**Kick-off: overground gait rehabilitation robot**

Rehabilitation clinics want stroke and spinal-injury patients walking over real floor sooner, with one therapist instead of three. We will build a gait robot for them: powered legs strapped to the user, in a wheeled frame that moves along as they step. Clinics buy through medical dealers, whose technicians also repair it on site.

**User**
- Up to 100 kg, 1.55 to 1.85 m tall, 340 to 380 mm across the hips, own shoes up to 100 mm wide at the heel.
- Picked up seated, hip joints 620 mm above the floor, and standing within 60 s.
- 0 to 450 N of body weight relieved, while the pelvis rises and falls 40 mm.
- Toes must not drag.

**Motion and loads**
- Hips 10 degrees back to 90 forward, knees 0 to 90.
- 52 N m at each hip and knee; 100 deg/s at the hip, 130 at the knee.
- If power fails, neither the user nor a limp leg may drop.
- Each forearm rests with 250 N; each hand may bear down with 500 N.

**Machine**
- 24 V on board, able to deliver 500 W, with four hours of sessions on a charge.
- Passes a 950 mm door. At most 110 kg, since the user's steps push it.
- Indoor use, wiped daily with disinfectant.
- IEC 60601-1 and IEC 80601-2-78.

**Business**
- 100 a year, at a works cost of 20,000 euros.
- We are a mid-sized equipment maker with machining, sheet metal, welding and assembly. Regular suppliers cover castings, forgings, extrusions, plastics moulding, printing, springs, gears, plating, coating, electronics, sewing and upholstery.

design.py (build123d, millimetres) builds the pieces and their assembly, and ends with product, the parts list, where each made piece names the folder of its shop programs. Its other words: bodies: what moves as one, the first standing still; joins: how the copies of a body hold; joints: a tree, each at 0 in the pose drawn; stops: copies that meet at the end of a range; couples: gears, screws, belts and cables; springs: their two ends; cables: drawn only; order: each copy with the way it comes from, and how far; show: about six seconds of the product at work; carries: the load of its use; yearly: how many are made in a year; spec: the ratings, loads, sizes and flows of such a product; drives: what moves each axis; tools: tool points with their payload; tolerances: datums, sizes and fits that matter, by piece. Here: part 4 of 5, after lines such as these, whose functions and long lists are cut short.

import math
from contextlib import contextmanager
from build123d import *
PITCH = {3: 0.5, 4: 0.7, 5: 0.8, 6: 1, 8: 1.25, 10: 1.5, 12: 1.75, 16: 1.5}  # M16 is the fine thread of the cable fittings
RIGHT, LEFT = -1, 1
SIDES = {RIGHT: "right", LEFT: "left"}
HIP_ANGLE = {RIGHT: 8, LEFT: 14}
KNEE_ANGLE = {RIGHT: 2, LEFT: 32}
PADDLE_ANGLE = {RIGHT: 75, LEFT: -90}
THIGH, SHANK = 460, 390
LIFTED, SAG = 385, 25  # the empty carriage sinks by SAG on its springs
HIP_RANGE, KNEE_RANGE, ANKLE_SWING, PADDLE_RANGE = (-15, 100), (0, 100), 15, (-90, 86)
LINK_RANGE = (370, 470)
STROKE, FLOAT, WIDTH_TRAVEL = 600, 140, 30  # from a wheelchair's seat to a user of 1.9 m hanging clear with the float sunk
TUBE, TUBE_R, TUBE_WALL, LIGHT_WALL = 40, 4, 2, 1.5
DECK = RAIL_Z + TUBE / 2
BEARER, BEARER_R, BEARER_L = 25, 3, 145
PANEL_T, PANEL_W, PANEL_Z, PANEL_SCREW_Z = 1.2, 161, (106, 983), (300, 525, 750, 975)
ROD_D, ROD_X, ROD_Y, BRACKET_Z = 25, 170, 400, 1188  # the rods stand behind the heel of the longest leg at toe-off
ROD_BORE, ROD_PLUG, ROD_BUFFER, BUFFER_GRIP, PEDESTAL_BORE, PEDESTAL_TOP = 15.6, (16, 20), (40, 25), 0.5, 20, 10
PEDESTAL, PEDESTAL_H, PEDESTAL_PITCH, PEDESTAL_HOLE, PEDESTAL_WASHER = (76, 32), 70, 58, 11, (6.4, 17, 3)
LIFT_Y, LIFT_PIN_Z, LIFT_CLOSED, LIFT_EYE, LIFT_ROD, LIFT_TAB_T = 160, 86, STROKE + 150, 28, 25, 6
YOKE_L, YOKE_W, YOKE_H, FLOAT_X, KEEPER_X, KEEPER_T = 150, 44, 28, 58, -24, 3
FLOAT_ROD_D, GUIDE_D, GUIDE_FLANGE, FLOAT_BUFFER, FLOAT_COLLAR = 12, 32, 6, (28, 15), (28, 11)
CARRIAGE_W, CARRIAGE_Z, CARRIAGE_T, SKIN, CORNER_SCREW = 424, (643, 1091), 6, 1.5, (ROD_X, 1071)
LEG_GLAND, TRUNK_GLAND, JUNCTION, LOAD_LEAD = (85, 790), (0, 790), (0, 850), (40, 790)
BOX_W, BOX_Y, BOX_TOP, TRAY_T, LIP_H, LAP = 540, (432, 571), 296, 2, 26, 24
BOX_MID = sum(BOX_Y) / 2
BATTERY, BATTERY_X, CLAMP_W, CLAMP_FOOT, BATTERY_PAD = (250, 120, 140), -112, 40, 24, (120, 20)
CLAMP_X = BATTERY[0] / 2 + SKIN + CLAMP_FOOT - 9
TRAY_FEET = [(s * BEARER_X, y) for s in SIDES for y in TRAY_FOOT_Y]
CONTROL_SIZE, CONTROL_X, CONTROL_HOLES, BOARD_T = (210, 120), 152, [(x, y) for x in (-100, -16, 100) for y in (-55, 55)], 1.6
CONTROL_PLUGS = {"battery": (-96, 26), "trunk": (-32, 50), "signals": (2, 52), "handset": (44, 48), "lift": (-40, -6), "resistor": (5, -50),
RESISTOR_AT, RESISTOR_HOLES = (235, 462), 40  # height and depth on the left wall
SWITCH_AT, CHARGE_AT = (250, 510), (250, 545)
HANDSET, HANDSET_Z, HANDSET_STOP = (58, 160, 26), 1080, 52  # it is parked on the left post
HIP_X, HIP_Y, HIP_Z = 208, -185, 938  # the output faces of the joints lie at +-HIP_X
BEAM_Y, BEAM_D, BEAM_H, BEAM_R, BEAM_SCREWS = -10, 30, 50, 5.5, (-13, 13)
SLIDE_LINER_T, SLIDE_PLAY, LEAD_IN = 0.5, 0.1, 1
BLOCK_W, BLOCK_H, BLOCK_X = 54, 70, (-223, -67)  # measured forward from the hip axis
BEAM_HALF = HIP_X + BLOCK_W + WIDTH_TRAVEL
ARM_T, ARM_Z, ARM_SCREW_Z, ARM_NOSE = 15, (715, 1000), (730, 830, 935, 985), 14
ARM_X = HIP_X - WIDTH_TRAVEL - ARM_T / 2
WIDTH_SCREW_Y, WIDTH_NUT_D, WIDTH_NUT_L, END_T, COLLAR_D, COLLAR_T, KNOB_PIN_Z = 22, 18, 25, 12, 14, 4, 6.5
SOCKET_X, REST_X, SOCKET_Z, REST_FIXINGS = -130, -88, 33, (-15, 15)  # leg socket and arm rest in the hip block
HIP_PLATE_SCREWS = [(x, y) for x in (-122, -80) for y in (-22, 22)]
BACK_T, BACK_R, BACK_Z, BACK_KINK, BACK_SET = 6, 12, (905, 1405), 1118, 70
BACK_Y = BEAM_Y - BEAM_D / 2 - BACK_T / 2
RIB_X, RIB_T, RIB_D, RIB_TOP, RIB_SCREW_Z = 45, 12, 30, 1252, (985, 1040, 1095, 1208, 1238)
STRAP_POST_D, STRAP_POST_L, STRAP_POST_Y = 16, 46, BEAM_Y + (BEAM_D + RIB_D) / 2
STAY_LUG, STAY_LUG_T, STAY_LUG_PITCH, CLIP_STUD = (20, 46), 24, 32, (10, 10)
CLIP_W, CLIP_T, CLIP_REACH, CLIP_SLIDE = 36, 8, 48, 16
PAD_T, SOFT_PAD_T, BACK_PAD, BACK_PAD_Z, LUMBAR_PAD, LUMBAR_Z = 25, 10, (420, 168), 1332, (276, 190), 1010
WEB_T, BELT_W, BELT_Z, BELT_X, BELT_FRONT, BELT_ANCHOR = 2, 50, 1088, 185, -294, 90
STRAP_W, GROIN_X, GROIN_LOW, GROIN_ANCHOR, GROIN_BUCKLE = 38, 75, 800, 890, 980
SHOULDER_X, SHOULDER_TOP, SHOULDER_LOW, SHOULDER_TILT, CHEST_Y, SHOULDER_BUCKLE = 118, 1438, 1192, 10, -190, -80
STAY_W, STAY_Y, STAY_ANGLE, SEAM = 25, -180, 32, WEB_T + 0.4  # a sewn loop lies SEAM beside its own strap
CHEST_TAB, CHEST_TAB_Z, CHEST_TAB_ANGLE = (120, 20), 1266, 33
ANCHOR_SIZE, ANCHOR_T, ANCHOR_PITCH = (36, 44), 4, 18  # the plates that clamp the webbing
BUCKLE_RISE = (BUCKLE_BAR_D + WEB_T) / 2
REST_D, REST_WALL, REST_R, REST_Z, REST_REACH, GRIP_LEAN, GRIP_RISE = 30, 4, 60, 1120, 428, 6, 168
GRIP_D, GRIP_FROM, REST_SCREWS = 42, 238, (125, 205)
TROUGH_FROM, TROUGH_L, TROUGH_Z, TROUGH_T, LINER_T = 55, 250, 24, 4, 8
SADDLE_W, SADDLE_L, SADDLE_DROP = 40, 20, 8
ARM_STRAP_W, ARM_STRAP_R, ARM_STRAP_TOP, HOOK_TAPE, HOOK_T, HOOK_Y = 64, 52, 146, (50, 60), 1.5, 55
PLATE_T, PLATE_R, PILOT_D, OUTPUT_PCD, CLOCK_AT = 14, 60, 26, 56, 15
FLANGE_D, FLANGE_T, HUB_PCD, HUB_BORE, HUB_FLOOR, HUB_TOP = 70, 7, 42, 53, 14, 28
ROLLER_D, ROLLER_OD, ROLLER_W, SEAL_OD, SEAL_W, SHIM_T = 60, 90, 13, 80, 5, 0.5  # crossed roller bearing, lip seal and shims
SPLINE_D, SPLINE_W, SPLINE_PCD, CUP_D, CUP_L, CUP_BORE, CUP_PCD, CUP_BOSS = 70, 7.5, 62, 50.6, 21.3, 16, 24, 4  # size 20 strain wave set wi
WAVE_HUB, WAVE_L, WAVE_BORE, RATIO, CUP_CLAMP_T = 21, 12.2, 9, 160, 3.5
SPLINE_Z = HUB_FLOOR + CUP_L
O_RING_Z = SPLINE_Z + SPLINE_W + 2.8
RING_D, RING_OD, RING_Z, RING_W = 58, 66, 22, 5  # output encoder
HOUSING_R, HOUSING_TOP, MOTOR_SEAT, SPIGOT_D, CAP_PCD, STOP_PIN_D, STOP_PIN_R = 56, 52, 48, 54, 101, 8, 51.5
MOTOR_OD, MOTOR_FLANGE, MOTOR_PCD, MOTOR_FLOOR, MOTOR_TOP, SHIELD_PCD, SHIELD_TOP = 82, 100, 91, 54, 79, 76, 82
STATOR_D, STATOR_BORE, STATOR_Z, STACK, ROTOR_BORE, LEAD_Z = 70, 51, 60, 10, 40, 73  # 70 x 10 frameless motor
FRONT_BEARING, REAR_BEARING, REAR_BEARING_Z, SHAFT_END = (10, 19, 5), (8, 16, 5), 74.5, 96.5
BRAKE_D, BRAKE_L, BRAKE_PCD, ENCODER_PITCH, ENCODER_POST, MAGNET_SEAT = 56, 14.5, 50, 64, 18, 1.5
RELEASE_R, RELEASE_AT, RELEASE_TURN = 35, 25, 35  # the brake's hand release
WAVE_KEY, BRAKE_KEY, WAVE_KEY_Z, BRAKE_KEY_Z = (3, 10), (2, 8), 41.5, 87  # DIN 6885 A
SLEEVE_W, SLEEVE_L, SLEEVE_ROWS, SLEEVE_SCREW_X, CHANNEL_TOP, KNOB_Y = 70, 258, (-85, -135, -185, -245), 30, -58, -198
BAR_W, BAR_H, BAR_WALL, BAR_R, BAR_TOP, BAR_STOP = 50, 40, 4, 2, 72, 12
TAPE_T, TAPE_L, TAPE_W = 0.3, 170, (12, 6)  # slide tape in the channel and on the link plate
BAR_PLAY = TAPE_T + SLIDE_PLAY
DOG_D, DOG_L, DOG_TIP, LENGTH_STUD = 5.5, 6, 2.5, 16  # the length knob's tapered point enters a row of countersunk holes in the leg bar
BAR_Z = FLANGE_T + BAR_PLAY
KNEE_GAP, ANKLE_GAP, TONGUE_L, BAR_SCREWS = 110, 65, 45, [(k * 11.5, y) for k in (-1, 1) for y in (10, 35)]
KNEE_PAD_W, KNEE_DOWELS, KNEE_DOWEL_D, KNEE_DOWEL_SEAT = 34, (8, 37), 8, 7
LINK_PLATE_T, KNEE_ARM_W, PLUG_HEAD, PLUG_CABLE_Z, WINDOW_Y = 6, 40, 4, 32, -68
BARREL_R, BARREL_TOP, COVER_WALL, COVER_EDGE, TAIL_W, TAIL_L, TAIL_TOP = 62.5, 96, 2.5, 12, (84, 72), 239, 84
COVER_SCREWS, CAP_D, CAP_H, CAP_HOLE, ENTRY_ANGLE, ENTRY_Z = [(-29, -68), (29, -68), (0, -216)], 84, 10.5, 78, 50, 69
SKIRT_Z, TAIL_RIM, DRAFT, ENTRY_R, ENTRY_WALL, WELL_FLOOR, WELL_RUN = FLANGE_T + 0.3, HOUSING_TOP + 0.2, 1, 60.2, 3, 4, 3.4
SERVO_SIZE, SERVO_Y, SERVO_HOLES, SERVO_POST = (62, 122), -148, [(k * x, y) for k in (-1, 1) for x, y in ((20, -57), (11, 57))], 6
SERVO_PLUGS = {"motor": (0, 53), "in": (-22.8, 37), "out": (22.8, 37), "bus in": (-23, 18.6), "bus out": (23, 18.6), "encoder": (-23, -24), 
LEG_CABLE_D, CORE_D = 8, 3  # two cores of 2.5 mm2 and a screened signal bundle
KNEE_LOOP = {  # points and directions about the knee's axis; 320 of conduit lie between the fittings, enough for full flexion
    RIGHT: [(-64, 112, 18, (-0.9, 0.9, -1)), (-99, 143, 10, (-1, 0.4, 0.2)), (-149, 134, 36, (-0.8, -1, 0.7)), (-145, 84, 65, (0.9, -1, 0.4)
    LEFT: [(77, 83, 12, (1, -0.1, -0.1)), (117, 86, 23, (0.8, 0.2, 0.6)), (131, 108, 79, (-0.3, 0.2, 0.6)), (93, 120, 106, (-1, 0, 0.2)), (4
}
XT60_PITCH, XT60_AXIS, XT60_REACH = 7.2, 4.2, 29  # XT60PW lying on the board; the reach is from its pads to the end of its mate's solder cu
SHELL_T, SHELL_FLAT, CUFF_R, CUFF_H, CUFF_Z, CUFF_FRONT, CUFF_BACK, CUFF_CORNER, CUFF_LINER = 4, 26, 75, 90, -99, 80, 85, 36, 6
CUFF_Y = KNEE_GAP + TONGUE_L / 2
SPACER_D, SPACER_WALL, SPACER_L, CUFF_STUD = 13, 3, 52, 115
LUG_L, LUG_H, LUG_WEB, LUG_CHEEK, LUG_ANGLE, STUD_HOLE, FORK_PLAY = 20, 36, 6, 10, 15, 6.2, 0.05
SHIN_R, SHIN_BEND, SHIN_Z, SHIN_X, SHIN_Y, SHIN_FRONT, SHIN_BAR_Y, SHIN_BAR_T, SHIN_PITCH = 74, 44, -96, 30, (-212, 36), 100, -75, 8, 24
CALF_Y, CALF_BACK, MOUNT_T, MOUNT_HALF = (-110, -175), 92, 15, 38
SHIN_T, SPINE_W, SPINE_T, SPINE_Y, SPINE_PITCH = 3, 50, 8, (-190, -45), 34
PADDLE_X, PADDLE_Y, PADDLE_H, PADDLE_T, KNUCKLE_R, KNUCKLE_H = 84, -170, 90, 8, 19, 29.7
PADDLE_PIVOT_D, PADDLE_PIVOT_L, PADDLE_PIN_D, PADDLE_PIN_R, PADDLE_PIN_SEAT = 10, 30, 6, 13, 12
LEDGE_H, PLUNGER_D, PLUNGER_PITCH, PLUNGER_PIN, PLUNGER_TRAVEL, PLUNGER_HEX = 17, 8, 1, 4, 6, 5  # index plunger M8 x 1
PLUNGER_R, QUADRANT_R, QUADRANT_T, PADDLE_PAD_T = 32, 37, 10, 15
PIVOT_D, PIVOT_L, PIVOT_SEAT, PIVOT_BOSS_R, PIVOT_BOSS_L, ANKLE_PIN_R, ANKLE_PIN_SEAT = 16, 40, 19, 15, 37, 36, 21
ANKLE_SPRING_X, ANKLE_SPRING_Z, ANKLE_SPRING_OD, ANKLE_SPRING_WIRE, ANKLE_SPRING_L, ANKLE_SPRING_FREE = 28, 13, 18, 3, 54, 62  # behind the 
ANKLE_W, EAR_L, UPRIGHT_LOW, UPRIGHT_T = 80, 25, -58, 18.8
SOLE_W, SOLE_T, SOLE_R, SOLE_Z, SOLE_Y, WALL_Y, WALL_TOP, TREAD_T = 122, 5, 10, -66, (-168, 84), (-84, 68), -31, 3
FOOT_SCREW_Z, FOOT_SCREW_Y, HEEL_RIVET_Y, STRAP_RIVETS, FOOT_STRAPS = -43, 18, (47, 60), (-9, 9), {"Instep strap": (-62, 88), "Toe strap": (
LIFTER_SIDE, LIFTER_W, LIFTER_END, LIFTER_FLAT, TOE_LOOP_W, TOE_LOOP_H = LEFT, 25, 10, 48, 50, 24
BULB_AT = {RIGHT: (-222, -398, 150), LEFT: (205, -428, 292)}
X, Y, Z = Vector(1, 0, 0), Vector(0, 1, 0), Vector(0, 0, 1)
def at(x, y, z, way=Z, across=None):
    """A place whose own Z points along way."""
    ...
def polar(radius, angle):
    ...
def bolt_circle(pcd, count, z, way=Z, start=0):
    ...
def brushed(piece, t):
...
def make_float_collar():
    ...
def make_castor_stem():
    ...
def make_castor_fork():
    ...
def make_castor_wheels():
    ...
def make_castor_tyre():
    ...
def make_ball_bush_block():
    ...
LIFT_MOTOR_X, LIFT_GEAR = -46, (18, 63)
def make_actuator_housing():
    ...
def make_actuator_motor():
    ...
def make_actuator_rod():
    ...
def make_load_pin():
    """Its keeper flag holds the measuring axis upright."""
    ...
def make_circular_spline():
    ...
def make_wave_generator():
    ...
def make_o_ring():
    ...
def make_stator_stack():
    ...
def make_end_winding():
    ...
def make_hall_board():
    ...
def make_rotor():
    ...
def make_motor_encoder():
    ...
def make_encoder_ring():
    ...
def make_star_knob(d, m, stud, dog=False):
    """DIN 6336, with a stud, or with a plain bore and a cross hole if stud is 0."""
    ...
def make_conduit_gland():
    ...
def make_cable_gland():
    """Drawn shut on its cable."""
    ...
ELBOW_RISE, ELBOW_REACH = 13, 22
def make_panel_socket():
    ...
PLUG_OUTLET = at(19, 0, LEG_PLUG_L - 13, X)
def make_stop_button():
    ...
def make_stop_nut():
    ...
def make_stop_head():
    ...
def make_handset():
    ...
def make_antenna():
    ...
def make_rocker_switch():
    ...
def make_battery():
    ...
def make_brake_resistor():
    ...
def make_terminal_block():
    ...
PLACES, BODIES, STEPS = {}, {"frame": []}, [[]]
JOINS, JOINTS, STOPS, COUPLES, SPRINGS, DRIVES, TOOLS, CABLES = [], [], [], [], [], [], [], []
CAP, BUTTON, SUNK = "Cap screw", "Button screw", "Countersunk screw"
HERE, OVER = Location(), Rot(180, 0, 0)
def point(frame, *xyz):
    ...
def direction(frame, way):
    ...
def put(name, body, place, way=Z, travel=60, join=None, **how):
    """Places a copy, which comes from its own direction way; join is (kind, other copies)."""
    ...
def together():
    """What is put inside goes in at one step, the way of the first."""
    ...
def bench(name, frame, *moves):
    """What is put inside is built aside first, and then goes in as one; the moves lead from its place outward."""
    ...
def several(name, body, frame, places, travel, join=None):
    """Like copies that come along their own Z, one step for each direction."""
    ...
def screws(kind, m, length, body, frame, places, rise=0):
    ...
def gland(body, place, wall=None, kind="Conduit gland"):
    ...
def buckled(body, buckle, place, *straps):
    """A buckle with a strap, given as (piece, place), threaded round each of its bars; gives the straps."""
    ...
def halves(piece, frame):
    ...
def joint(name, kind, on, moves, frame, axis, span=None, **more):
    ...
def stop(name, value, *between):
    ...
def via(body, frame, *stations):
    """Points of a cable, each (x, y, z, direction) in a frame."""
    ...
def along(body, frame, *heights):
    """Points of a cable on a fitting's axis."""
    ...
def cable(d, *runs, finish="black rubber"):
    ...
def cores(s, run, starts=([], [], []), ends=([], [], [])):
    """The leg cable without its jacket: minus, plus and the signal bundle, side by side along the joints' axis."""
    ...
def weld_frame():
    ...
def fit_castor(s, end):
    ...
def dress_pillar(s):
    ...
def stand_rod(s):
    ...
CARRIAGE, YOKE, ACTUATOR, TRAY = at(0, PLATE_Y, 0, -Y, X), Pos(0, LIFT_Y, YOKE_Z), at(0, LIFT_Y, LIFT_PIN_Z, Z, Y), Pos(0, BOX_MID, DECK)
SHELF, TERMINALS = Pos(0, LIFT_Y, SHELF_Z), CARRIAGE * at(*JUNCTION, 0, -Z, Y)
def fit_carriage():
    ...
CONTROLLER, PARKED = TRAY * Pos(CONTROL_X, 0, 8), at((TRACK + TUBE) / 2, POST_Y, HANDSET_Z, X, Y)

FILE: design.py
def fit_battery_box():
    with bench("battery box", HERE, Z * 10, Y * 260):
        tray = put("Box tray", "frame", TRAY)
        several("Clinch nut", "frame", TRAY, TRAY_NUTS, 5, ("press", tray))
        several("Clinch standoff", "frame", TRAY, [Pos(CONTROL_X + x, y) for x, y in CONTROL_HOLES], 10, ("press", tray))
    several(f"{BUTTON} M5x16", "frame", HERE, [Pos(x, y, DECK + TRAY_T) for x, y in TRAY_FEET], 200)
    put("Controller board", "frame", CONTROLLER, Z, 200)
    several(f"{BUTTON} M3x6", "frame", CONTROLLER, [Pos(x, y, BOARD_T) for x, y in CONTROL_HOLES], 200)
    put("Brake resistor", "frame", TRAY * on_left_wall(*RESISTOR_AT) * Pos(0, 0, -TRAY_T) * Rot(0, 180, 0), Z, 30)
    screws(BUTTON, 3, 10, "frame", TRAY, RESISTOR_SCREWS)
    put("Main switch", "frame", TRAY * on_left_wall(*SWITCH_AT), Z, 25, ("snap", tray))
    put("Charging socket", "frame", TRAY * on_left_wall(*CHARGE_AT), Z, 15)
    put("Gland nut", "frame", TRAY * on_left_wall(*CHARGE_AT) * Pos(0, 0, -TRAY_T) * OVER, Z, 12)
    for k in (-1, 1):
        put("Battery pad", "frame", TRAY * at(BATTERY_X, k * (BOX_Y[1] - BOX_MID - TRAY_T), LIP_H - BATTERY_PAD[1] / 2 - 1, Y * -k, X), Z, 10, ("glue", tray))
    put("Battery", "frame", TRAY * Pos(BATTERY_X, 0, TRAY_T), Z, 200)
    put("Battery clamp", "frame", TRAY * Pos(BATTERY_X, 0, TRAY_T), Z, 200)
    screws(BUTTON, 4, 8, "frame", TRAY, [Pos(BATTERY_X + k * CLAMP_X, 0, TRAY_T + SKIN) for k in (-1, 1)])
    with bench("hood", HERE, Z * 200):
        put("Box hood", "frame", TRAY)
        for place, kind in zip(HOOD_GLANDS, ("Conduit gland", "Cable gland", "Cable gland")):
            gland("frame", TRAY * place, SKIN, kind)
        gland("frame", TRAY * ANTENNA, SKIN, "Antenna")
    screws(BUTTON, 4, 8, "frame", TRAY, HOOD_SCREWS)
    with together():  # the therapist carries it, or hooks it over an arm rest for the user
        put("Handset", "frame", PARKED, Z, 30, ("magnet", "Post-2"))
        put("Handset stop head", "frame", PARKED * Pos(0, HANDSET_STOP, HANDSET[2] - 11))


def hip_frame(s):
    """On the hip's output face: Z outward, Y up."""
    return at(s * HIP_X, HIP_Y, HIP_Z, X * s, Y * s)

def socket_place(s, k):
    """The top (k = 1) or bottom of the cable way through a hip block."""
    return at(s * (HIP_X + SOCKET_Z), HIP_Y - SOCKET_X, HIP_Z + k * BLOCK_H / 2, Z * k, Vector(s, 1, 0))


def fit_hip_block(s):
    side, fore = SIDES[s], at(s * HIP_X, HIP_Y, HIP_Z, X * s, -Y)
    hip, knob, end = f"{side} hip block", f"{side} width knob", fore * Pos(0, 0, END_Z)
    with bench(hip, fore, Z * 100):
        block = put("Hip block", hip, fore)
        nut = put("Width nut", hip, fore * Pos(SCREW_AT, 0, BLOCK_W - WIDTH_NUT_L), Z, 30, ("press", block))
        put("Slide liner", hip, fore * Pos(BEAM_AT, 0), Z, BLOCK_W + 5, ("glue", block))
        gland(hip, socket_place(s, -1))
        put("Leg socket", hip, socket_place(s, 1), Z, 15)
        plate = put(f"{side.title()} hip plate", hip, hip_frame(s), -Z, 20)
        screws(SUNK, 6, 25, hip, hip_frame(s), [at(-s * x, y, -PLATE_T, -Z) for x, y in HIP_PLATE_SCREWS])
    screw = put("Width screw", knob, end * Pos(SCREW_AT, 0), Z, 95)
    cheek = put("Beam end", "carriage", end, Z, 30)
    screws(CAP, 6, 25, "carriage", end, [Pos(BEAM_AT, y, END_T) for y in BEAM_SCREWS])
    hub = end * Pos(SCREW_AT, 0, END_T + 0.2)
    put("Width knob", knob, hub, Z, 20)
    put("Spring pin 3x12", knob, hub * at(6, 0, KNOB_PIN_Z, -X), Z, 16, ("press", screw))
    turns = 360 * WIDTH_TRAVEL / PITCH[10]
    joint(f"{side} width screw", "hinge", "carriage", knob, end * Pos(SCREW_AT, 0), Z, (-turns, turns))
    joint(f"{side} width", "slide", "carriage", hip, fore * Pos(BEAM_AT, 0), Z, (-WIDTH_TRAVEL, WIDTH_TRAVEL))
    COUPLES.append({"follows": f"{side} width", "drive": f"{side} width screw", "ratio": -PITCH[10] / 360, "between": [nut, screw]})
    stop(f"{side} width", WIDTH_TRAVEL, block, cheek)
    stop(f"{side} width", -WIDTH_TRAVEL, block, f"Pelvis arm-{1 if s == RIGHT else 2}")
    return plate


def fit_motor(name, body, link):
    """The motor with its shaft and wave generator, built on the bench; gives stator, rotor and wave generator."""
    spin = f"{name} rotor"
    housing = put("Motor housing", body, link)
    put("Cable bush", body, link * LEAD_BUSH, Z, 10, ("press", housing))
    put("O-ring", body, link * Pos(0, 0, O_RING_Z), -Z, 10)
    with together():
        put("Front bearing outer ring", body, link * Pos(0, 0, MOTOR_FLOOR - FRONT_BEARING[2]), Z, 40, ("press", housing))
        front = put("Front bearing inner ring", spin, link * Pos(0, 0, MOTOR_FLOOR - FRONT_BEARING[2]))
    with together():
        stator = put("Stator", body, link, Z, 30, ("glue", housing))
        put("End winding", body, link * Pos(0, 0, STATOR_Z + STACK))
        put("End winding", body, link * Pos(0, 0, STATOR_Z) * OVER)
        put("Hall board", body, link)
    with bench(spin, link, Z * 50):
        shaft = put("Rotor shaft", spin, link, join=("press", front))
        rotor = put("Rotor", spin, link, -Z, 40, ("glue", shaft))
        put("Encoder magnet", spin, link * Pos(0, 0, SHAFT_END - MAGNET_SEAT), Z, 5, ("glue", shaft))
    put("Rear bearing shim", spin, link * Pos(0, 0, REAR_BEARING_Z - SHIM_T), Z, 30)
    with together():
        put("Rear bearing inner ring", spin, link * Pos(0, 0, REAR_BEARING_Z), Z, 30, ("press", shaft))
        put("Rear bearing outer ring", body, link * Pos(0, 0, REAR_BEARING_Z))
    put("End shield", body, link, Z, 30)
    screws(CAP, 3, 10, body, link, SHIELD_SCREWS)
    put("Wave generator key", spin, link * KEYS[0][0], path=[direction(link, Y * 3), direction(link, -Z * 15)])
    wave = put("Wave generator", spin, link, -Z, 20)
    put("Shaft washer", spin, link * Pos(0, 0, SPLINE_Z) * OVER, Z, 5)
    screws(CAP, 3, 8, spin, link, [at(0, 0, SPLINE_Z - 1, -Z)])
    put("Brake key", spin, link * KEYS[1][0], Z, 8)
    release, back = f"{name} brake release", link * Pos(0, 0, SHIELD_TOP + BRAKE_L) * Rot(0, 0, RELEASE_AT)
    with together():
        put("Brake", body, link, Z, 20)
        put("Brake disc", spin, link)
        put("Brake release", release, back)
    joint(release, "hinge", body, release, back, Z, (0, RELEASE_TURN))  # the brake's own springs bring it back
    screws(CAP, 3, 18, body, link, BRAKE_SCREWS, BRAKE_L)
    several("Encoder standoff", body, link, ENCODER_POSTS, 6)
    put("Motor encoder", body, link * Pos(0, 0, SHIELD_TOP + ENCODER_POST), Z, 10)
    screws(BUTTON, 3, 6, body, link, ENCODER_POSTS, ENCODER_POST + BOARD_T)
    return stator, rotor, wave


def fit_output(name, body, upper, frame):
    """Hub, output bearing, flexspline and flange, built on the bench; gives the flexspline."""
    hub = put("Output hub", upper, frame)
    put("Encoder ring", upper, frame, Z, 12, ("glue", hub))
    cup = put("Flexspline", upper, frame, Z, 35)
    put("Cup clamp", upper, frame, Z, 40)
    screws(CAP, 5, 14, upper, frame, bolt_circle(CUP_PCD, 8, HUB_FLOOR + CUP_BOSS + CUP_CLAMP_T))
    with together():
        put("Output bearing inner ring", upper, frame, -Z, 20)
        put("Output bearing outer ring", body, frame)
    flange = put("Output flange", upper, frame, -Z, 10)
    screws(SUNK, 5, 14, upper, frame, HUB_SCREWS)
    put("Dowel 4x12", upper, frame * Pos(*CLOCK_PIN, FLANGE_T - 12), -Z, 12, ("press", flange))
    return cup


def fit_link(s, name, upper, frame, body, link, length, free_rows):
    """A joint module with its sleeve, leg bar and cover; gives the bar's place. Its screws are set with threadlocker, which also seals the gear room."""
    hand, hip = -s, "hip" in name
    low, gap = body.replace(" ", " lower "), KNEE_GAP if hip else ANKLE_GAP
    housing, bar_end = put("Link housing", body, link), link * Pos(0, gap - length)
    middle, side, floor = TAPE_L / 2 - SLEEVE_L, BAR_W / 2 + BAR_PLAY, BAR_Z + BAR_H + BAR_PLAY
    tapes = [at(k * side, middle, BAR_MID + j * TAPE_W[0], X * -k, Y) for k in (-1, 1) for j in (-1, 1)] + [at(k * (TAPE_W[0] - 1), middle, floor, -Z, Y) for k in (-1, 1)]
    several("Slide tape", body, link, tapes, 5, ("glue", housing))
    put("Circular spline", body, link, -Z, 45)
    screws(CAP, 3, 12, body, link, SPLINE_SCREWS)
    put("Output bearing shim", body, link * Pos(0, 0, FLANGE_T + ROLLER_W), -Z, 20)
    with bench(f"{name} output", link, -Z * 45):
        cup = fit_output(name, body, upper, frame)
    put("Stop pin 8x20", body, link * STOP_PIN * Pos(0, 0, -7), Z, 12, ("press", housing))
    with bench(f"{name} bar", link, -Z * 50):
        bar = put("Thigh bar" if hip else "Shank bar", low, bar_end)
        end_stop = at(0, LINK_RANGE[0] - gap - BAR_TOP - BAR_STOP, BAR_Z, -Z)
        (pin,) = screws(CAP, 5, 12, low, bar_end, [end_stop])
        put("Lock nut M5", low, bar_end * end_stop * Pos(0, 0, -BAR_WALL) * OVER, path=[direction(link, Z * 9), direction(link, Y * 20)])
    with bench(f"{name} link plate", link, -Z * 25):
        plate = put("Link plate", body, link)
        put("Lip seal", body, link, -Z, 10, ("press", plate))
        several("Narrow slide tape", body, link, [at(k * (KNEE_PAD_W + 1 + TAPE_W[1]) / 2, middle, FLANGE_T, Z, Y) for k in (-1, 1)], 5, ("glue", plate))
    screws(SUNK, 4, 14, body, link, RING_SCREWS, LINK_PLATE_T)
    screws(SUNK, 5, 16, body, link, [place for y in free_rows for place in SLEEVE_SCREWS[y]], LINK_PLATE_T)
    several("Gib screw", body, link, [place * Pos(0, 0, SLIDE_PLAY) for place in GIB_SCREWS], 12)
    with bench(f"{name} motor", link, Z * 40):  # the wave generator goes in last, turning slowly, when the teeth are in mesh
        stator, rotor, wave = fit_motor(name, body, link)
    screws(CAP, 4, 14, body, link, MOTOR_SCREWS)
    catch, index = f"{body} length knob", link * at(hand * (BAR_W / 2 + LENGTH_STUD), KNOB_Y, BAR_MID, X * hand)
    knob = put("Length knob", catch, index, Z, LENGTH_STUD + DOG_L)
    put("Read head", body, link * READ_HEAD, Z, 28)
    several("Board standoff", body, link, SERVO_POSTS, 6)
    put("Servo board", body, link * Pos(0, SERVO_Y, HOUSING_TOP + SERVO_POST), Z, 20)
    screws(BUTTON, 3, 6, body, link, SERVO_POSTS, SERVO_POST + BOARD_T)
    with bench(f"{name} cover", link, Z * 110):
        cover = put(f"{SIDES[s].title()} joint cover", body, link)
        gland(body, link * entry_place(hand), ENTRY_WALL, "Cable gland" if hip else "Conduit gland")
    screws(CAP, 4, 12, body, link, [Pos(x, y, HOUSING_TOP + WELL_FLOOR) for x, y in COVER_SCREWS[:2]])
    screws(CAP, 4, 8, body, link, [Pos(*COVER_SCREWS[2], HOUSING_TOP + WELL_FLOOR)])
    put("Joint cap", body, link * Pos(0, 0, BARREL_TOP), Z, 15, ("snap", cover))
    span, angle = (HIP_RANGE, HIP_ANGLE[s]) if hip else (KNEE_RANGE, KNEE_ANGLE[s])
    axis = Z * (hand if hip else -hand)
    joint(name, "hinge", upper, body, frame, axis, [end - angle for end in span])
    joint(f"{name} rotor", "hinge", body, f"{name} rotor", link, axis)
    COUPLES.append({"follows": f"{name} rotor", "drive": name, "ratio": RATIO, "between": [wave, cup], "unit": True})
    DRIVES.append({"joint": name, "by": [stator, rotor], "rated": 52, "peak": 120, "speed": 120 if hip else 150, "brake": True})
    undone = 5 * 360  # five turns draw the knob's point out of the bar, and three more take it off
    joint(catch, "screw", body, catch, index, Z, (0, undone + 3 * 360), pitch=PITCH[8], comes_out=True)
    joint(f"{body} length", "slide", body, low, link * Pos(0, KNOB_Y, BAR_MID), -Y, [end - length for end in LINK_RANGE], holds_by=[knob, bar], after={**feet_clear(s), catch: undone})
    for end in LINK_RANGE:
        stop(f"{body} length", end - length, pin, plate)
    wire_module(hand, body, link)
    return bar_end


def feet_clear(s):
    return {"lift": STROKE - LIFTED, f"{SIDES[s]} hip": 20}


def mount_frame(hand, link):
    return link * at(0, 0, LINK_FACE - MOUNT_T / 2, Z * hand, X * hand)


def fit_mount(name, hand, body, link, rows):
    mount = put(name, body, mount_frame(hand, link), Z * -hand, 25)
    screws(CAP, 5, 30, body, link, [place for y in rows for place in SLEEVE_SCREWS[y]], LINK_PLATE_T + MOUNT_T)
    return mount


def fit_paddle(s, body, link):
    hand, name, latch = -s, f"{SIDES[s]} paddle", f"{SIDES[s]} paddle latch"
    pivot = mount_frame(hand, link) * at(PADDLE_X, KNUCKLE_LOW, 0, Y, X)
    swung, ledge = pivot * Rot(0, 0, hand * PADDLE_ANGLE[s]), pivot * Pos(0, 0, PADDLE_PIVOT_L)
    mount, index = fit_mount("Paddle mount", hand, body, link, SLEEVE_ROWS[1:3]), ledge * Pos(-PLUNGER_R, 0, LEDGE_H)
    pin = put("Stop pin 6x24", body, ledge * Pos(PADDLE_PIN_R, 0, PADDLE_PIN_SEAT) * OVER, Z, 16, ("press", mount))
    with bench(name, pivot, -Z * 15):
        blade = put(f"{SIDES[s].title()} paddle", name, swung)
        put("Paddle pad", name, swung * at(0, 0, KNUCKLE_H / 2, Z * hand, X), Y, 20, ("glue", blade))
    put("Paddle pivot screw", body, ledge * OVER, Z, 45)
    with together():
        put("Plunger body", body, index, Z, 25)
        plunger = put("Plunger", latch, index)
    joint(latch, "slide", body, latch, index, Z, (0, PLUNGER_TRAVEL))
    joint(name, "hinge", body, name, pivot, Z * hand, [end - PADDLE_ANGLE[s] for end in PADDLE_RANGE], holds_by=[plunger, blade], after={latch: PLUNGER_TRAVEL})
    for end in PADDLE_RANGE:
        stop(name, end - PADDLE_ANGLE[s], blade, pin)


def fit_thigh_cuff(s, body, knee):
    cuff = knee * at(0, CUFF_Y, CUFF_Z, Y * s, Z)
    front = cuff * at(LUG_X, -KNEE_ARM_W / 2 - LUG_CHEEK, 0, -Y)
    with bench(f"{SIDES[s]} thigh cuff", cuff, -X * (PLATE_T + 1), Y * 200):
        shell = put("Thigh shell", body, cuff)
        with bench(f"{SIDES[s]} thigh straps", cuff, Z * CUFF_H):
            buckled(body, "Buckle 50", cuff * at(0, -CUFF_FRONT - BUCKLE_RISE, 0, -Y, X), ("Thigh strap", cuff), ("Inner thigh strap", cuff))
        several("Rivet", body, cuff, CUFF_RIVETS, 12)
        put("Cuff lug", body, cuff, X, 20)
        screws(BUTTON, 5, 12, body, cuff, LUG_SCREWS, SHELL_T + 0.2)
        put("Thigh liner", body, cuff, Z, CUFF_H + 10, ("glue", shell))
    put("Cuff spacer", body, front, Z, 20)
    put("Cuff knob", body, front * Pos(0, 0, SPACER_L), Z, CUFF_STUD + 5)
    TOOLS.append({"on": shell, "at": point(knee, 0, THIGH - 200, CUFF_Z), "payload_kg": 10})  # the limp thigh of a user of 100 kg


def lifter_frame(pad, lean=LIFTER_LEAN):
    """On the toe strap's buckle, under the middle of the shin shell; Y leans back from the shank's direction."""
    return pad * Pos(0, SHIN_X, -SHANK) * Pos(TOE_BUCKLE) * Rot(90 - lean, 0, 0)


def hook_up_lifter(s, body, pad):
    """On the weak side it adds about 16 N at the toes to the ankle spring's lift."""
    foot, lifter = f"{SIDES[s]} foot", lifter_frame(pad)
    strap = next(copy for copy in BODIES[foot] if copy.startswith("Toe strap"))
    put("Toe loop", foot, lifter_frame(pad, 0) * Rot(0, 90, 0), join=("sew", strap), in_place="wound")  # its inner end is sewn to the strap beside the buckle's socket
    SPRINGS.append({"copy": "Toe lifter-1", "from": [body, point(lifter, 0, LIFTER_L, 0)], "to": [foot, point(lifter, 0, TOE_LOOP_H - WEB_T, 0)]})


def fit_shin_pad(s, body, link):
    hand, face = -s, mount_frame(-s, link) * at(SHIN_FRONT, SHIN_BAR_Y, 0, X, Y)
    pad = link * at(hand * SHIN_X, 0, SHIN_Z, Y, Z * s)
    fit_mount("Shin mount", hand, body, link, SLEEVE_ROWS[:2])
    with bench(f"{SIDES[s]} shin pad", pad, -Y * 200):
        shell = put("Shin shell", body, pad * Pos(0, 0, SHIN_MID))
        put("Shin spine", body, pad, Y, 110)
        screws(SUNK, 4, 10, body, pad, SPINE_SCREWS)
        put("Cable bush", body, pad * SHIN_HOSE, Z, 10, ("press", shell))
        put("Shin bar", body, link * at(hand * SHIN_FRONT, SHIN_BAR_Y, SHIN_Z, X * s, Z), -Z, 30)
        screws(BUTTON, 5, 20, body, pad, SHIN_SCREWS, SHIN_BAR_T)
        put("Air cushion", body, pad * Pos(0, 0, SHIN_MID), Y, 110, ("glue", shell))
        for z in CALF_Y:
            with bench(f"{SIDES[s]} calf strap {-z}", pad, Y * 40):
                buckled(body, "Buckle 38", pad * at(0, CALF_BACK + BUCKLE_RISE, z, Y, X), *halves("Calf strap", pad * Pos(0, 0, z)))
            shared = [place for place in CALF_RIVETS if (s, z) == (LIFTER_SIDE, CALF_Y[1]) and place.position.Z < 0]
            several("Shin rivet", body, pad * Pos(0, 0, z), [place for place in CALF_RIVETS if place not in shared], 12)
        if s == LIFTER_SIDE:
            lifter = put("Toe lifter", body, lifter_frame(pad), -Y, LIFTER_FLAT + LIFTER_END)
            several("Lifter rivet", body, pad * Pos(0, 0, CALF_Y[1]), [place * Pos(0, 0, WEB_T) for place in shared], 12, ("stake", lifter, shell))
    put("Shin knob", body, face * Pos(0, 0, SHIN_BAR_T), Z, 22)
    bulb = Pos(*BULB_AT[s])
    put("Hand bulb", f"{SIDES[s]} bulb", bulb, -Z, 20)
    joint(f"{SIDES[s]} bulb", "ball", body, f"{SIDES[s]} bulb", bulb, Z, (-20, 20), slack=True)  # it dangles on its hose
    cable(5, along(body, pad * SHIN_HOSE, -SHIN_T - SPINE_T - 1, 6), via(body, face, (-70, -s * 14, 22, (-0.3, -s, 0.3))), along(body, bulb, 50, 20), along(f"{SIDES[s]} bulb", bulb, 8, -8))
    TOOLS.append({"on": shell, "at": point(link, 0, -236, SHIN_Z), "payload_kg": 6})  # and their shank and foot
    return pad


def fit_foot(s, body, ankle):
    name, pivot = f"{SIDES[s]} foot", ankle * at(0, 0, 1 + PIVOT_SEAT, -Z)
    sole = ankle * at(0, 0, -UPRIGHT_T - SOLE_W / 2, Y, Z * s)
    with bench(f"{SIDES[s]} ankle", ankle, -Y * (TONGUE_L + 10)):
        block = put("Ankle block", body, ankle)
        pin = put("Stop pin 8x32", body, ankle * Pos(0, ANKLE_PIN_R, 1 + ANKLE_PIN_SEAT) * OVER, Z, 24, ("press", block))
        seat_ = ankle * at(s * ANKLE_SPRING_X, 0, ANKLE_SPRING_Z, Y)
        spring = put("Ankle spring", body, seat_, -Z, 20)
        SPRINGS.append({"copy": spring, "from": [name, point(seat_, 0, 0, 0)], "to": [body, point(seat_, 0, 0, ANKLE_SPRING_L)]})
        with bench(f"{SIDES[s]} upright", ankle, -Z * 35):
            upright = put("Foot upright", name, ankle)
            several("Ankle bush", name, ankle, [HERE, at(0, 0, -UPRIGHT_T, -Z)], 10, ("press", upright))
        put("Ankle pivot screw", body, pivot, Z, 44)
    screws(BUTTON, 6, 12, body, ankle, [at(x, ANKLE_GAP + y, BAR_Z, -Z) for x, y in BAR_SCREWS])
    with bench(name, ankle, -Z * 30):
        plate = put("Foot plate", name, sole)
        put("Tread", name, sole * Pos(0, 0, SOLE_Z - SOLE_T / 2 - TREAD_T), -Z, 10, ("glue", plate))
        straps = {}
        for strap, (y, rise) in FOOT_STRAPS.items():
            across = sole * at(0, y, 0, -Y, X)
            with bench(f"{SIDES[s]} {strap.lower()}", across, Y * 40):
                straps[strap] = buckled(name, "Buckle 38", across * at(0, SOLE_Z + rise + BUCKLE_RISE, 0, Y, X), *halves(strap, across))
        heel = put("Heel strap", name, sole * Pos(0, 0, FOOT_SCREW_Z), Y, 40)
        several("Foot rivet", name, sole, HEEL_RIVETS, 12, ("stake", heel))
        for strap, rivets in (("Instep strap", INSTEP_RIVETS), ("Toe strap", TOE_RIVETS)):
            for k, half in zip((-1, 1), straps[strap]):
                several("Foot rivet", name, sole, [place for place in rivets if k * place.position.X > 0], 12, ("stake", half))
    for k in (-1, 1):
        put(f"{BUTTON} M6x20", name, ankle * at(k * FOOT_SCREW_Y, FOOT_SCREW_Z, -UPRIGHT_T - SOLE_T, -Z), path=[direction(ankle, -Z * 25), direction(ankle, Y * 120)])
    joint(f"{SIDES[s]} ankle", "hinge", body, name, ankle, Z * -s, (-ANKLE_SWING, ANKLE_SWING), after=feet_clear(s))
    for k in (-1, 1):
        stop(f"{SIDES[s]} ankle", k * ANKLE_SWING, upright, pin)


def servo_plug(body, link, name, way):
    x, y = SERVO_PLUGS[name]
    return via(body, link, (x, SERVO_Y + y, HOUSING_TOP + SERVO_POST + BOARD_T, way))


def leg_plugs(body, link, name):
    """The last stretch of the leg cable's cores to a servo board, or the first from it. The power cores run level past the cover's screw into their plug."""
    (x, y), z, way = SERVO_PLUGS[name], HOUSING_TOP + SERVO_POST + BOARD_T + XT60_AXIS, 1 if name == "in" else -1
    runs, pads = [], SERVO_Y + y
    for pole in (x - way * XT60_PITCH / 2, x + way * XT60_PITCH / 2):
        runs.append(via(body, link, (pole + way * 9, pads + XT60_REACH + 10, z, (-1, -0.4 * way, 0)), (pole, pads + XT60_REACH, z, Y * -way), (pole, pads, z, Y * -way)))
    runs.append(via(body, link, (-12 * way, -88, 80, (-0.4, -way, 0))) + servo_plug(body, link, f"bus {name}", Z * -way))
    return [run[::way] for run in runs]


def wire_module(hand, body, link):
    """The leads of motor, Hall sensors, encoders and brake."""
    cable(5, via(body, link, (1, -STATOR_D / 2 + 2, LEAD_Z - 0.5, -Y), (1, -44, LEAD_Z - 0.5, -Y), (0, -77, LEAD_Z + 4.5, -Y)), servo_plug(body, link, "motor", -Z))
    cable(2, via(body, link, (-2, -STATOR_D / 2 + 3, LEAD_Z + 1.5, -Y), (-2, -48, LEAD_Z + 1.5, -Y), (-18, -126, 76, -Y)), servo_plug(body, link, "hall", -Z))
    cable(2, via(body, link, (0, -9, 101, -Y), (0, -25, 101, -Y), (0, -33, 93, -Z), (-2, -42, 86, -Y), (-18, -153, 80, -Y)), servo_plug(body, link, "encoder", -Z))
    ring = [(*polar(HOUSING_R + 2, 90 - hand * 15), 40, (hand, -0.3, 1)), (*polar(HOUSING_R - 1, 90 - hand * 50), 60, (hand * 0.6, -0.8, 0.2)), (hand * 52, 0, 66, -Y), (hand * 15, -66, 80, (-hand * 0.3, -1, 0)), (18, -153, 80, -Y)]
    cable(2, via(body, link, (0, HOUSING_R + 2, RING_Z + RING_W + 1, Z), *ring), servo_plug(body, link, "ring", -Z))
    cable(2, via(body, link, (6, -27.3, 87, -Y), (8, -50, 86, -Y), (20, -123, 78, -Y)), servo_plug(body, link, "brake", -Z))


def into_module(hand, body, link):
    """From inside a joint's gland round the motor toward the servo board."""
    r, entry = MOTOR_OD / 2 + CORE_D / 2 + 0.5, 90 + hand * ENTRY_ANGLE
    round_motor = [(*polar(r, entry + hand * turn), ENTRY_Z, (*polar(1, entry + hand * (turn + 90)), 0)) for turn in (15, 45, 75)]
    bend = via(body, link * entry_place(hand), (0, 0, 12, -Z), (0, 0, -5, -Z))
    return bend + via(body, link, *round_motor, (-hand * 9 - 6, -54, ENTRY_Z - 2, (hand * 0.6 - 0.4, -1, 0)))


def terminal(x, y, way):
    return via("carriage", TERMINALS, (x, y, 14, way))


def wire_leg(s, thigh, bar_end, elbow, knee, shank):
    side, hand = SIDES[s], -s
    hip, top, low, bottom = f"{side} hip block", f"{side} thigh", f"{side} lower thigh", f"{side} shank"
    outlet = CARRIAGE * LEG_GLANDS[s]
    sag = via("carriage", HERE, (s * 108, 292, 745, (s * 0.5, -0.4, -1)), (s * 205, 240, 650, (s * 0.6, -0.8, -0.7))) + via(hip, HERE, (s * 255, 10, 600, (s * 0.1, -1, 0)), (s * 266, -66, 690, (-s * 0.1, 0, 1)))
    cable(14, along("carriage", outlet, 8, 19), sag, along(hip, socket_place(s, -1), 50, 8))
    cable(LEG_CABLE_D, terminal(-12, s * 30, Z), via("carriage", TERMINALS, (-36, s * 58, 54, (-1, s, 0))), along("carriage", outlet, -20, 19), sag, along(hip, socket_place(s, -1), 50, -BLOCK_H + 10))
    # A free loop of 350 hangs outside the hip; at full flexion its ends are 190 apart.
    loop = via(hip, HERE, (s * 300, -22, 1016, (s, 0, -0.4)), (s * 338, -34, 962, (s * 0.1, -0.3, -1)), (s * 340, -72, 924, -Y)) + via(top, HERE, (s * 338, -104, 962, (-s * 0.1, 0.2, 1)))
    cable(LEG_CABLE_D, along(hip, socket_place(s, 1) * PLUG_OUTLET, 0, 5), loop, via(top, thigh * entry_place(hand), (-30, 0, 56, X)), along(top, thigh * entry_place(hand), 24, 12))
    cores(s, into_module(hand, top, thigh), ends=leg_plugs(top, thigh, "in"))
    curl = via(low, knee, *KNEE_LOOP[s])
    mouth = elbow * at(0, 0, ELBOW_RISE, X)
    cable(14, along(low, mouth, 10, ELBOW_REACH), curl, along(bottom, shank * entry_place(hand), 19, 8))
    # In the bar the cord is coiled, and takes up the thigh's length.
    turns = [(polar(11, 90 * k), polar(0.85, 90 * k + 90), -156 - 20 * k) for k in range(-1, 7)]
    coil = [(x, y, BAR_MID + z, (dx, -1, dz)) for (x, z), (dx, dz), y in turns]
    first, last = via(top, thigh, (0, -92, BAR_MID, (0, -1, -0.2))), via(low, bar_end, (0, TONGUE_L, PLUG_CABLE_Z, -Y), (0, 20, PLUG_CABLE_Z, -Y))
    down = [plug + via(top, thigh, (0, WINDOW_Y - k * CORE_D, HOUSING_TOP - 2, -Z)) for k, plug in zip((-1, 0, 1), leg_plugs(top, thigh, "out"))]
    cores(-s, first, starts=down)
    cable(LEG_CABLE_D, first, via(top, thigh, *coil[:1]), via(low, thigh, *coil[1:]), last)
    conduit = last[1:] + via(low, bar_end, (0, -PLUG_HEAD - 2, PLUG_CABLE_Z, -Y)) + along(low, mouth, 11, ELBOW_REACH) + curl + via(bottom, shank * entry_place(hand), (0, 0, 19, -Z))
    cores(s, conduit + into_module(hand, bottom, shank), ends=leg_plugs(bottom, shank, "in"))


def fit_leg(s):
    side, hand, hip = SIDES[s], -s, hip_frame(s)
    thigh = hip * Rot(0, 0, hand * HIP_ANGLE[s])
    knee = thigh * Pos(0, -THIGH)
    shank = knee * Rot(0, 0, -hand * KNEE_ANGLE[s])
    block, top, low, bottom = f"{side} hip block", f"{side} thigh", f"{side} lower thigh", f"{side} shank"
    hip_plate_ = fit_hip_block(s)
    with bench(top, hip, Z * 120):
        bar_end = fit_link(s, f"{side} hip", block, hip, top, thigh, THIGH, (SLEEVE_ROWS[0], SLEEVE_ROWS[3]))
        fit_paddle(s, top, thigh)
        plug = put("Bar plug", low, bar_end, -Y, TONGUE_L + 5)
        several("Dowel 8x20", low, bar_end, [at(0, y, BAR_Z + BAR_WALL + KNEE_DOWEL_SEAT, -Z) for y in KNEE_DOWELS], 15, ("press", plug))
        elbow = bar_end * at(0, -PLUG_HEAD, PLUG_CABLE_Z, -Y, X * s)
        put("Conduit elbow", low, elbow, Z, 15)
        put(f"{side.title()} knee plate", low, knee, -Z, 20)
        screws(SUNK, 6, 35, low, knee, [at(x, KNEE_GAP + y, -PLATE_T, -Z) for x, y in BAR_SCREWS])
    screws(SUNK, 6, 20, block, hip, OUTPUT_SCREWS)
    put("Hip pad", block, hip * at(-hand * 45, 0, -PLATE_T, -Z, X), Z, 20, ("glue", hip_plate_))  # by hook and loop, so that the screws under it can be reached
    put("Leg plug", block, socket_place(s, 1), Z, 20)
    with bench(bottom, HERE, X * s * 20, -Y * 500):
        fit_link(s, f"{side} knee", low, knee, bottom, shank, SHANK, SLEEVE_ROWS[2:])
        fit_foot(s, f"{side} lower shank", shank * Pos(0, -SHANK))
    screws(SUNK, 6, 20, low, knee, OUTPUT_SCREWS)
    pad = fit_shin_pad(s, bottom, shank)
    fit_thigh_cuff(s, low, knee)
    wire_leg(s, thigh, bar_end, elbow, knee, shank)
    if s == LIFTER_SIDE:
        hook_up_lifter(s, bottom, pad)


def fit_back_rib(s):
    rib = Pos(s * RIB_X, 0)
    post = rib * at(s * RIB_T / 2, STRAP_POST_Y, GROIN_ANCHOR, X * s)
    with bench(f"{SIDES[s]} back rib", HERE, Y * 40, Z * 120):
        put("Back rib", "carriage", rib)
        put("Strap post", "carriage", post, Z, 10)
        screws(CAP, 8, 25, "carriage", post, [OVER], RIB_T)
    screws(CAP, 6, 45, "carriage", rib, [RIB_BOLT])
    return post


def fit_harness(s, belt, post):
    """The straps that carry the user on one side; they come off without tools."""
    groin, stay = at(s * GROIN_X, 0, 0, X, Y), Pos(s * STAY_X, STAY_Y, BELT_Z) * Rot(STAY_ANGLE, 0, 0) * at(0, 0, 0, Z * -s, Y)
    strap, tab = buckled("carriage", "Harness buckle 38", groin * at(GROIN_FRONT - BUCKLE_RISE, GROIN_BUCKLE, 0, -X, Y), ("Groin strap", groin), ("Groin tab", groin))
    put("Strap knob", "carriage", post * Pos(0, 0, STRAP_POST_L), Z, 20)
    stud = put("Clip stud", "carriage", STAY_LUGS[s] * STAY_STUD, Z, 15)
    put("Sling clip", "carriage", stay * at(STAY_L, 0, 0, Y, X), join=("snap", stud), path=[direction(stay, X * CLIP_SLIDE), direction(stay, Y * 30)])
    put("Belt stay", "carriage", stay, join=("sew", belt), in_place="threaded")
    JOINS.extend([[tab, belt, "sew"], [strap, f"Strap post-{1 if s == RIGHT else 2}", "tie"]])

def fit_back_rest():
    posts = [fit_back_rib(s) for s in SIDES]
    with bench("back rest", HERE, -Y * 60):
        plate = put("Back plate", "carriage", HERE)
        with bench("waist belt", HERE, -Z * 260):
            belts = buckled("carriage", "Harness buckle 50", at(0, BELT_FRONT - BUCKLE_RISE, BELT_Z, -Y, X), *halves("Waist belt", Pos(0, 0, BELT_Z)))
        # The pads on the harness hold by hook and loop, and come off for washing
        put("Belly pad", "carriage", at(0, BELT_FRONT + WEB_T / 2, BELT_Z - 18, Y, X), Z, 20, ("glue", belts[0]))
        for s, belt in zip(SIDES, belts):
            shoulder = shoulder_frame(s) * at(0, 0, 0, X, Y)
            put("Flank pad", "carriage", at(s * (BELT_X - WEB_T / 2), -150, BELT_Z, X * -s, Y), Z, 20, ("glue", belt))
            with bench(f"{SIDES[s]} shoulder strap", shoulder_frame(s), X * s * 140):
                strap, _ = buckled("carriage", "Buckle 38", shoulder * at(SHOULDER_BUCKLE, UNDER_ARM - BUCKLE_RISE, 0, -Y, X), ("Shoulder strap", shoulder), ("Shoulder tab", shoulder))
                put("Shoulder pad", "carriage", shoulder, Z, 60, ("glue", strap))
                if s == LEFT:
                    chest = shoulder_frame(s) * at(0, CHEST_Y - WEB_T / 2, CHEST_TAB_Z - SHOULDER_TOP, -Y, X) * Rot(0, 0, -CHEST_TAB_ANGLE)
                    put("Chest tab", "carriage", chest * Pos(14 - CHEST_TAB[0] / 2, 0), Z, 10, ("sew", strap))
        several("Strap clamp", "carriage", HERE, ANCHORS, 5)
        screws(BUTTON, 5, 12, "carriage", HERE, HARNESS_SCREWS, ANCHOR_T)
        for lug in STAY_LUGS.values():
            put("Stay lug", "carriage", lug, Z, 10)
            screws(CAP, 5, 30, "carriage", lug, STAY_LUG_SCREWS, STAY_LUG_T)
        put("Back pad", "carriage", at(0, TOP_Y - BACK_T / 2, BACK_PAD_Z, -Y, X), Z, 10, ("glue", plate))
    screws(BUTTON, 8, 20, "carriage", HERE, BACK_FIXINGS)
    screws(SUNK, 6, 20, "carriage", HERE, RIB_SCREWS)
    for s, belt, post in zip(SIDES, belts, posts):
        fit_harness(s, belt, post)
    put("Lumbar pad", "carriage", at(0, BACK_Y - BACK_T / 2, LUMBAR_Z, -Y, X), Z, 30, ("glue", plate))  # by hook and loop, so that the screws under it can be reached
    TOOLS.append({"on": plate, "at": [0, HIP_Y, BELT_Z], "payload_kg": 100})


def fit_arm_rest(s):
    body, rest = f"{SIDES[s]} hip block", at(s * (HIP_X + SOCKET_Z), HIP_Y - REST_X, REST_Z, -X, -Y)
    with bench(f"{SIDES[s]} arm rest", HERE, Z * (BLOCK_H + 10)):
        tube = put("Arm rest tube", body, rest)
        put("Foam grip", body, rest, join=("press", tube), along=tube)
        put("Grip plug", body, rest * at(*GRIP_TOP, 0, Vector(*polar(1, 90 - GRIP_LEAN))), Z, 20, ("press", tube))
        put("Round plug", body, rest * at(0, REST_FOOT, 0, -Y), Z, 15, ("press", tube))
        *saddles, along_arm = [rest * at(x, 0, 0, -X, Z) for x in (*REST_SCREWS, TROUGH_MID)]
        for saddle in saddles:
            put("Tube saddle", body, saddle, Y, 30)
        trough = put("Arm trough", body, along_arm, Y, 20)
        screws(BUTTON, 5, 12, body, rest, [at(x, 0, 0, Y, X) for x in REST_SCREWS], TROUGH_Z + TROUGH_T)
        put("Arm pad", body, along_arm, Y, 40, ("glue", trough))  # by hook and loop
        if s == LEFT:
            strap = put("Arm strap", body, saddles[1], in_place="wound")
            put("Hook tape", body, saddles[1] * at(ARM_STRAP_R + WEB_T / 2, HOOK_Y, 0, X, Z), X, ARM_STRAP_W, ("sew", strap))
        for saddle, web in zip(saddles, (0, WEB_T * (s == LEFT))):
            screws(BUTTON, 5, 50, body, saddle, [at(-SADDLE_W / 2, 0, 0, -X)], web)
            put("Lock nut M5", body, saddle * at(SADDLE_W / 2, 0, 0, X), path=[direction(saddle, X * 11), direction(saddle, Z * 45)])
    screws(CAP, 6, 45, body, HERE, [at(s * (HIP_X + SOCKET_Z + REST_D / 2), HIP_Y - REST_X, HIP_Z + z, X * s) for z in REST_FIXINGS])


def control_plug(name, way):
    return via("frame", CONTROLLER, (*CONTROL_PLUGS[name], BOARD_T, way))


def wire_frame():
    top, side, front = (TRAY * place for place in HOOD_GLANDS)
    inlet, wall = CARRIAGE * TRUNK_INLET, TRAY * Pos(-TRAY_T, 0)
    cable(7, via("frame", TRAY, (BATTERY_X + BATTERY[0] / 2, 40, 70, X)), control_plug("battery", -Z), finish="red rubber")
    cable(4, via("frame", wall * on_left_wall(*SWITCH_AT), (0, 0, -15, -Z)), control_plug("switch", -Z))
    cable(5, via("frame", wall * on_left_wall(*CHARGE_AT), (0, 0, -8, -Z)), control_plug("charger", -Z))
    cable(4, via("frame", wall * on_left_wall(*RESISTOR_AT), (0, 0, -15, -Z)), control_plug("resistor", -Z))
    cable(2, along("frame", TRAY * ANTENNA, -10, -20), control_plug("antenna", -Z))
    cable(LEG_CABLE_D, control_plug("lift", Z), via("frame", TRAY, (80, -24, 54, (-1, -0.4, 0.1))), along("frame", front, -6, 23), via("frame", HERE, (26, 310, 152, -Y), (26, LIFT_Y, 168, (0, -1, 0.2))),
          via("frame", ACTUATOR, (LIFT_MOTOR_X + 8, -19, LIFT_GEAR[1] + 28, (-1, 0.5, 0))))
    cord = via("frame", HERE, (260, 480, 440, (0.7, -0.7, 0.3)), (350, 370, 340, (0.2, -0.4, -1)), (363, 280, 230, -Y), (363, 200, 420, (0, -0.05, 1)))
    cable(LEG_CABLE_D, control_plug("handset", Z), along("frame", side, -20, 40), cord, via("frame", PARKED, (0, -HANDSET[1] / 2, HANDSET[2] / 2, Y)))
    loop = via("frame", HERE, (260, 560, 560, (0.5, 0.1, 1))) + via("carriage", HERE, (210, 600, 800, (-1, 0.1, 0.4)), (50, 590, 800, (-1, -0.5, -0.1)))
    cable(14, along("frame", top, 8, 40), loop, along("carriage", inlet, 45, 8))
    for name, d, offset in (("trunk", 7, -1.8), ("signals", 3.5, 3.6)):
        aside = Pos(0, offset)
        cable(d, control_plug(name, Z), along("frame", top * aside, -30, 40), loop, along("carriage", inlet * aside, 45, -20), via("carriage", TERMINALS, (-25, 3 * offset, 8, X)))
    for s, place in zip(SIDES, STOP_BUTTONS):
        cable(4, along("carriage", CARRIAGE * place, -47, -49), via("carriage", TERMINALS, (12, s * 72, 8, Y * -s), (12, s * 58, 24, Z), (12, s * 44, 38, Y * -s)), terminal(12, s * 30, -Z))
    slack = via("carriage", HERE, (LOAD_LEAD[0], 235, 800, (0, 0.1, -1)), (LOAD_LEAD[0], 280, 690, Y), (LOAD_LEAD[0], 325, 755, (0, 0.4, 1)))
    cable(4, via("lift", YOKE, (8.5, YOKE_W / 2 + 8, 0, X), (LOAD_LEAD[0], YOKE_W, -50, -Z)), slack, along("carriage", CARRIAGE * LOAD_BUSH, 8, -20), via("carriage", TERMINALS, (-32, 28, 38, (1, -0.4, 0))), terminal(-6, 16, -Z))


weld_frame()
for side_ in SIDES:
    fit_castor(side_, 0)
    fit_castor(side_, 1)
    dress_pillar(side_)
    stand_rod(side_)
fit_carriage()
fit_battery_box()
put("Pelvis beam", "carriage", Pos(0, BEAM_Y, HIP_Z), X, 2 * BEAM_HALF)
screws(CAP, 6, 25, "carriage", HERE, [at(s * ARM_X, BEAM_Y - BEAM_D / 2 - ARM_NOSE, HIP_Z + z, -Y) for s in SIDES for z in BEAM_SCREWS])
for side_ in SIDES:
    fit_leg(side_)
fit_back_rest()
for side_ in SIDES:
    fit_arm_rest(side_)
wire_frame()


def copies(name, piece):
    return [place * piece for place in PLACES[name]]


def stance(lift, sunk, right, left, seconds):
    move = {"lift": lift, "float": -sunk}
    for s, (hip, knee, ankle) in zip(SIDES, (right, left)):
        move |= {f"{SIDES[s]} hip": hip - HIP_ANGLE[s], f"{SIDES[s]} knee": knee - KNEE_ANGLE[s], f"{SIDES[s]} ankle": ankle}
    return {"move": move, "seconds": seconds}


STRIDE, BOB = [(20, 4, 0), (17, 14, -3), (6, 8, 2), (-6, 5, 11), (-13, 10, 14), (-10, 40, 5), (16, 60, 8), (26, 28, 4)], (60, 62, 46, 50)
WALK = [stance(30, BOB[k % 4], STRIDE[k % 8], STRIDE[(k + 4) % 8], 0.35) for k in range(2, 19)]
SIT = [(60, (4, 4, 0), 1), (-10, (38, 44, 6), 1.2), (-310, (80, 82, 2), 1.5)]
SHOW = [*WALK, *[stance(lift, min(BOB), leg, leg, seconds) for lift, leg, seconds in SIT + SIT[1::-1]]]


if __name__ == "__main__":
    assembly = Compound(children=[
        *copies("Cross member", make_cross_member()),  # Cross member
        *copies("Lift tab", make_lift_tab()),  # Lift tab
        *copies("Base rail", make_base_rail()),  # Base rail
        *copies("Post", make_post()),  # Post
        *copies("Outrigger", make_outrigger()),  # Outrigger
        *copies("Outrigger end", make_outrigger_end()),  # Outrigger end
        *copies("Box bearer", make_box_bearer()),  # Box bearer
        *copies("Post cap", make_post_cap()),  # Post cap
        *copies("Pillar post", make_pillar_post()),  # Pillar post
        *copies("Pillar cap", make_pillar_cap()),  # Pillar cap
        *copies("Castor boss", make_castor_boss()),  # Castor boss
        *copies("Tube plug", make_tube_plug(TUBE, TUBE_WALL, TUBE_R)),  # Tube plug
        *copies("Bearer plug", make_tube_plug(BEARER, LIGHT_WALL, BEARER_R)),  # Bearer plug
        *copies("Castor stem", make_castor_stem()),  # Castor stem
        *copies("Castor fork", make_castor_fork()),  # Castor fork
        *copies("Castor wheels", make_castor_wheels()),  # Castor wheels
        *copies("Castor tyre", make_castor_tyre()),  # Castor tyre
        *copies("Outer pillar panel", brushed(make_pillar_panel(), PANEL_T)),  # Outer pillar panel
        *copies("Inner pillar panel", brushed(make_pillar_panel(), PANEL_T)),  # Inner pillar panel
        *copies("Lower rod bracket", make_lower_rod_bracket()),  # Lower rod bracket
        *copies("Upper rod bracket", make_upper_rod_bracket()),  # Upper rod bracket
        *copies("Rod cap", make_rod_cap()),  # Rod cap
        *copies("Carriage plate", brushed(make_carriage_plate(), CARRIAGE_T)),  # Carriage plate
        *copies("Ball bush block", make_ball_bush_block()),  # Ball bush block
        *copies("Guide rod", make_guide_rod()),  # Guide rod
        *copies("Rod plug", make_rod_plug()),  # Rod plug
        *copies("Rod buffer", make_buffer(ROD_D - BUFFER_GRIP, *ROD_BUFFER)),  # Rod buffer
        *copies("Pedestal washer", make_washer(*PEDESTAL_WASHER)),  # Pedestal washer
        *copies("Float shelf", make_float_shelf()),  # Float shelf
        *copies("Float bush", make_flanged_bush(FLOAT_ROD_D, 12)),  # Float bush
        *copies("Lift yoke", make_lift_yoke()),  # Lift yoke
        *copies("Float rod", make_float_rod()),  # Float rod
        *copies("Float spring", make_float_spring()),  # Float spring
        *copies("Spring guide", make_spring_guide()),  # Spring guide
        *copies("Spring tube", make_spring_tube()),  # Spring tube
        *copies("Float buffer", make_buffer(FLOAT_ROD_D - BUFFER_GRIP, *FLOAT_BUFFER)),  # Float buffer
        *copies("Float collar", make_float_collar()),  # Float collar
        *copies("Large washer", make_washer(8.4, 24, 2)),  # Large washer
        *copies("Actuator rod", make_actuator_rod()),  # Actuator rod
        *copies("Actuator housing", make_actuator_housing()),  # Actuator housing
        *copies("Actuator motor", make_actuator_motor()),  # Actuator motor
        *copies("Load pin", make_load_pin()),  # Load pin
        *copies("Pelvis arm", make_pelvis_arm()),  # Pelvis arm
        *copies("Terminal block", make_terminal_block()),  # Terminal block
        *copies("Carriage cover", brushed(make_carriage_cover(), SKIN)),  # Carriage cover
        *copies("Stop button", make_stop_button()),  # Stop button
        *copies("Stop button head", make_stop_head()),  # Stop button head
        *copies("Stop button nut", make_stop_nut()),  # Stop button nut
        *copies("Conduit gland", make_conduit_gland()),  # Conduit gland
        *copies("Gland nut", make_nut(16, 20, 5)),  # Gland nut
        *copies("Box tray", brushed(make_box_tray(), TRAY_T)),  # Box tray
        *copies("Brake resistor", make_brake_resistor()),  # Brake resistor
        *copies("Main switch", make_rocker_switch()),  # Main switch
        *copies("Charging socket", make_panel_socket()),  # Charging socket
        *copies("Controller board", make_controller_board()),  # Controller board
        *copies("Battery pad", make_battery_pad()),  # Battery pad
        *copies("Battery", make_battery()),  # Battery
        *copies("Battery clamp", make_battery_clamp()),  # Battery clamp
        *copies("Box hood", brushed(make_box_hood(), SKIN)),  # Box hood
        *copies("Cable gland", make_cable_gland()),  # Cable gland
        *copies("Antenna", make_antenna()),  # Antenna
        *copies("Handset", make_handset()),  # Handset
        *copies("Handset stop head", make_stop_head()),  # Handset stop head
        *copies("Pelvis beam", make_pelvis_beam()),  # Pelvis beam
        *copies("Hip block", make_hip_block()),  # Hip block
        *copies("Width nut", make_width_nut()),  # Width nut
        *copies("Slide liner", make_slide_liner()),  # Slide liner
        *copies("Leg socket", make_panel_socket()),  # Leg socket
        *copies("Right hip plate", make_right_hip_plate()),  # Right hip plate
        *copies("Width screw", make_width_screw()),  # Width screw
        *copies("Beam end", make_beam_end()),  # Beam end
        *copies("Width knob", make_star_knob(40, 8, 0)),  # Width knob
        *copies("Link housing", make_link_housing()),  # Link housing
        *copies("Slide tape", make_slide_tape(TAPE_W[0])),  # Slide tape
        *copies("Narrow slide tape", make_slide_tape(TAPE_W[1])),  # Narrow slide tape
        *copies("Gib screw", make_gib_screw()),  # Gib screw
        *copies("Motor housing", make_motor_housing()),  # Motor housing
        *copies("Cable bush", make_cable_bush()),  # Cable bush
        *copies("O-ring", make_o_ring()),  # O-ring
        *copies("Front bearing outer ring", make_bearing_ring(FRONT_BEARING, True)),  # Front bearing outer ring
        *copies("Front bearing inner ring", make_bearing_ring(FRONT_BEARING, False)),  # Front bearing inner ring
        *copies("Stator", make_stator_stack()),  # Stator
        *copies("End winding", make_end_winding()),  # End winding
        *copies("Hall board", make_hall_board()),  # Hall board
        *copies("Rotor shaft", make_rotor_shaft()),  # Rotor shaft
        *copies("Rotor", make_rotor()),  # Rotor
        *copies("Encoder magnet", make_dowel(6, 3)),  # Encoder magnet
        *copies("Rear bearing shim", make_washer(8.1, 10, SHIM_T)),  # Rear bearing shim
        *copies("Rear bearing inner ring", make_bearing_ring(REAR_BEARING, False)),  # Rear bearing inner ring
        *copies("Rear bearing outer ring", make_bearing_ring(REAR_BEARING, True)),  # Rear bearing outer ring
        *copies("End shield", make_end_shield()),  # End shield
        *copies("Wave generator key", make_key(*WAVE_KEY)),  # Wave generator key
        *copies("Wave generator", make_wave_generator()),  # Wave generator
        *copies("Shaft washer", make_washer(3.2, 12, 1)),  # Shaft washer
        *copies("Encoder standoff", make_standoff(ENCODER_POST)),  # Encoder standoff
        *copies("Motor encoder", make_motor_encoder()),  # Motor encoder
        *copies("Circular spline", make_circular_spline()),  # Circular spline
        *copies("Output bearing shim", make_washer(80, ROLLER_OD - 0.2, SHIM_T)),  # Output bearing shim
        *copies("Output hub", make_output_hub()),  # Output hub
        *copies("Encoder ring", make_encoder_ring()),  # Encoder ring
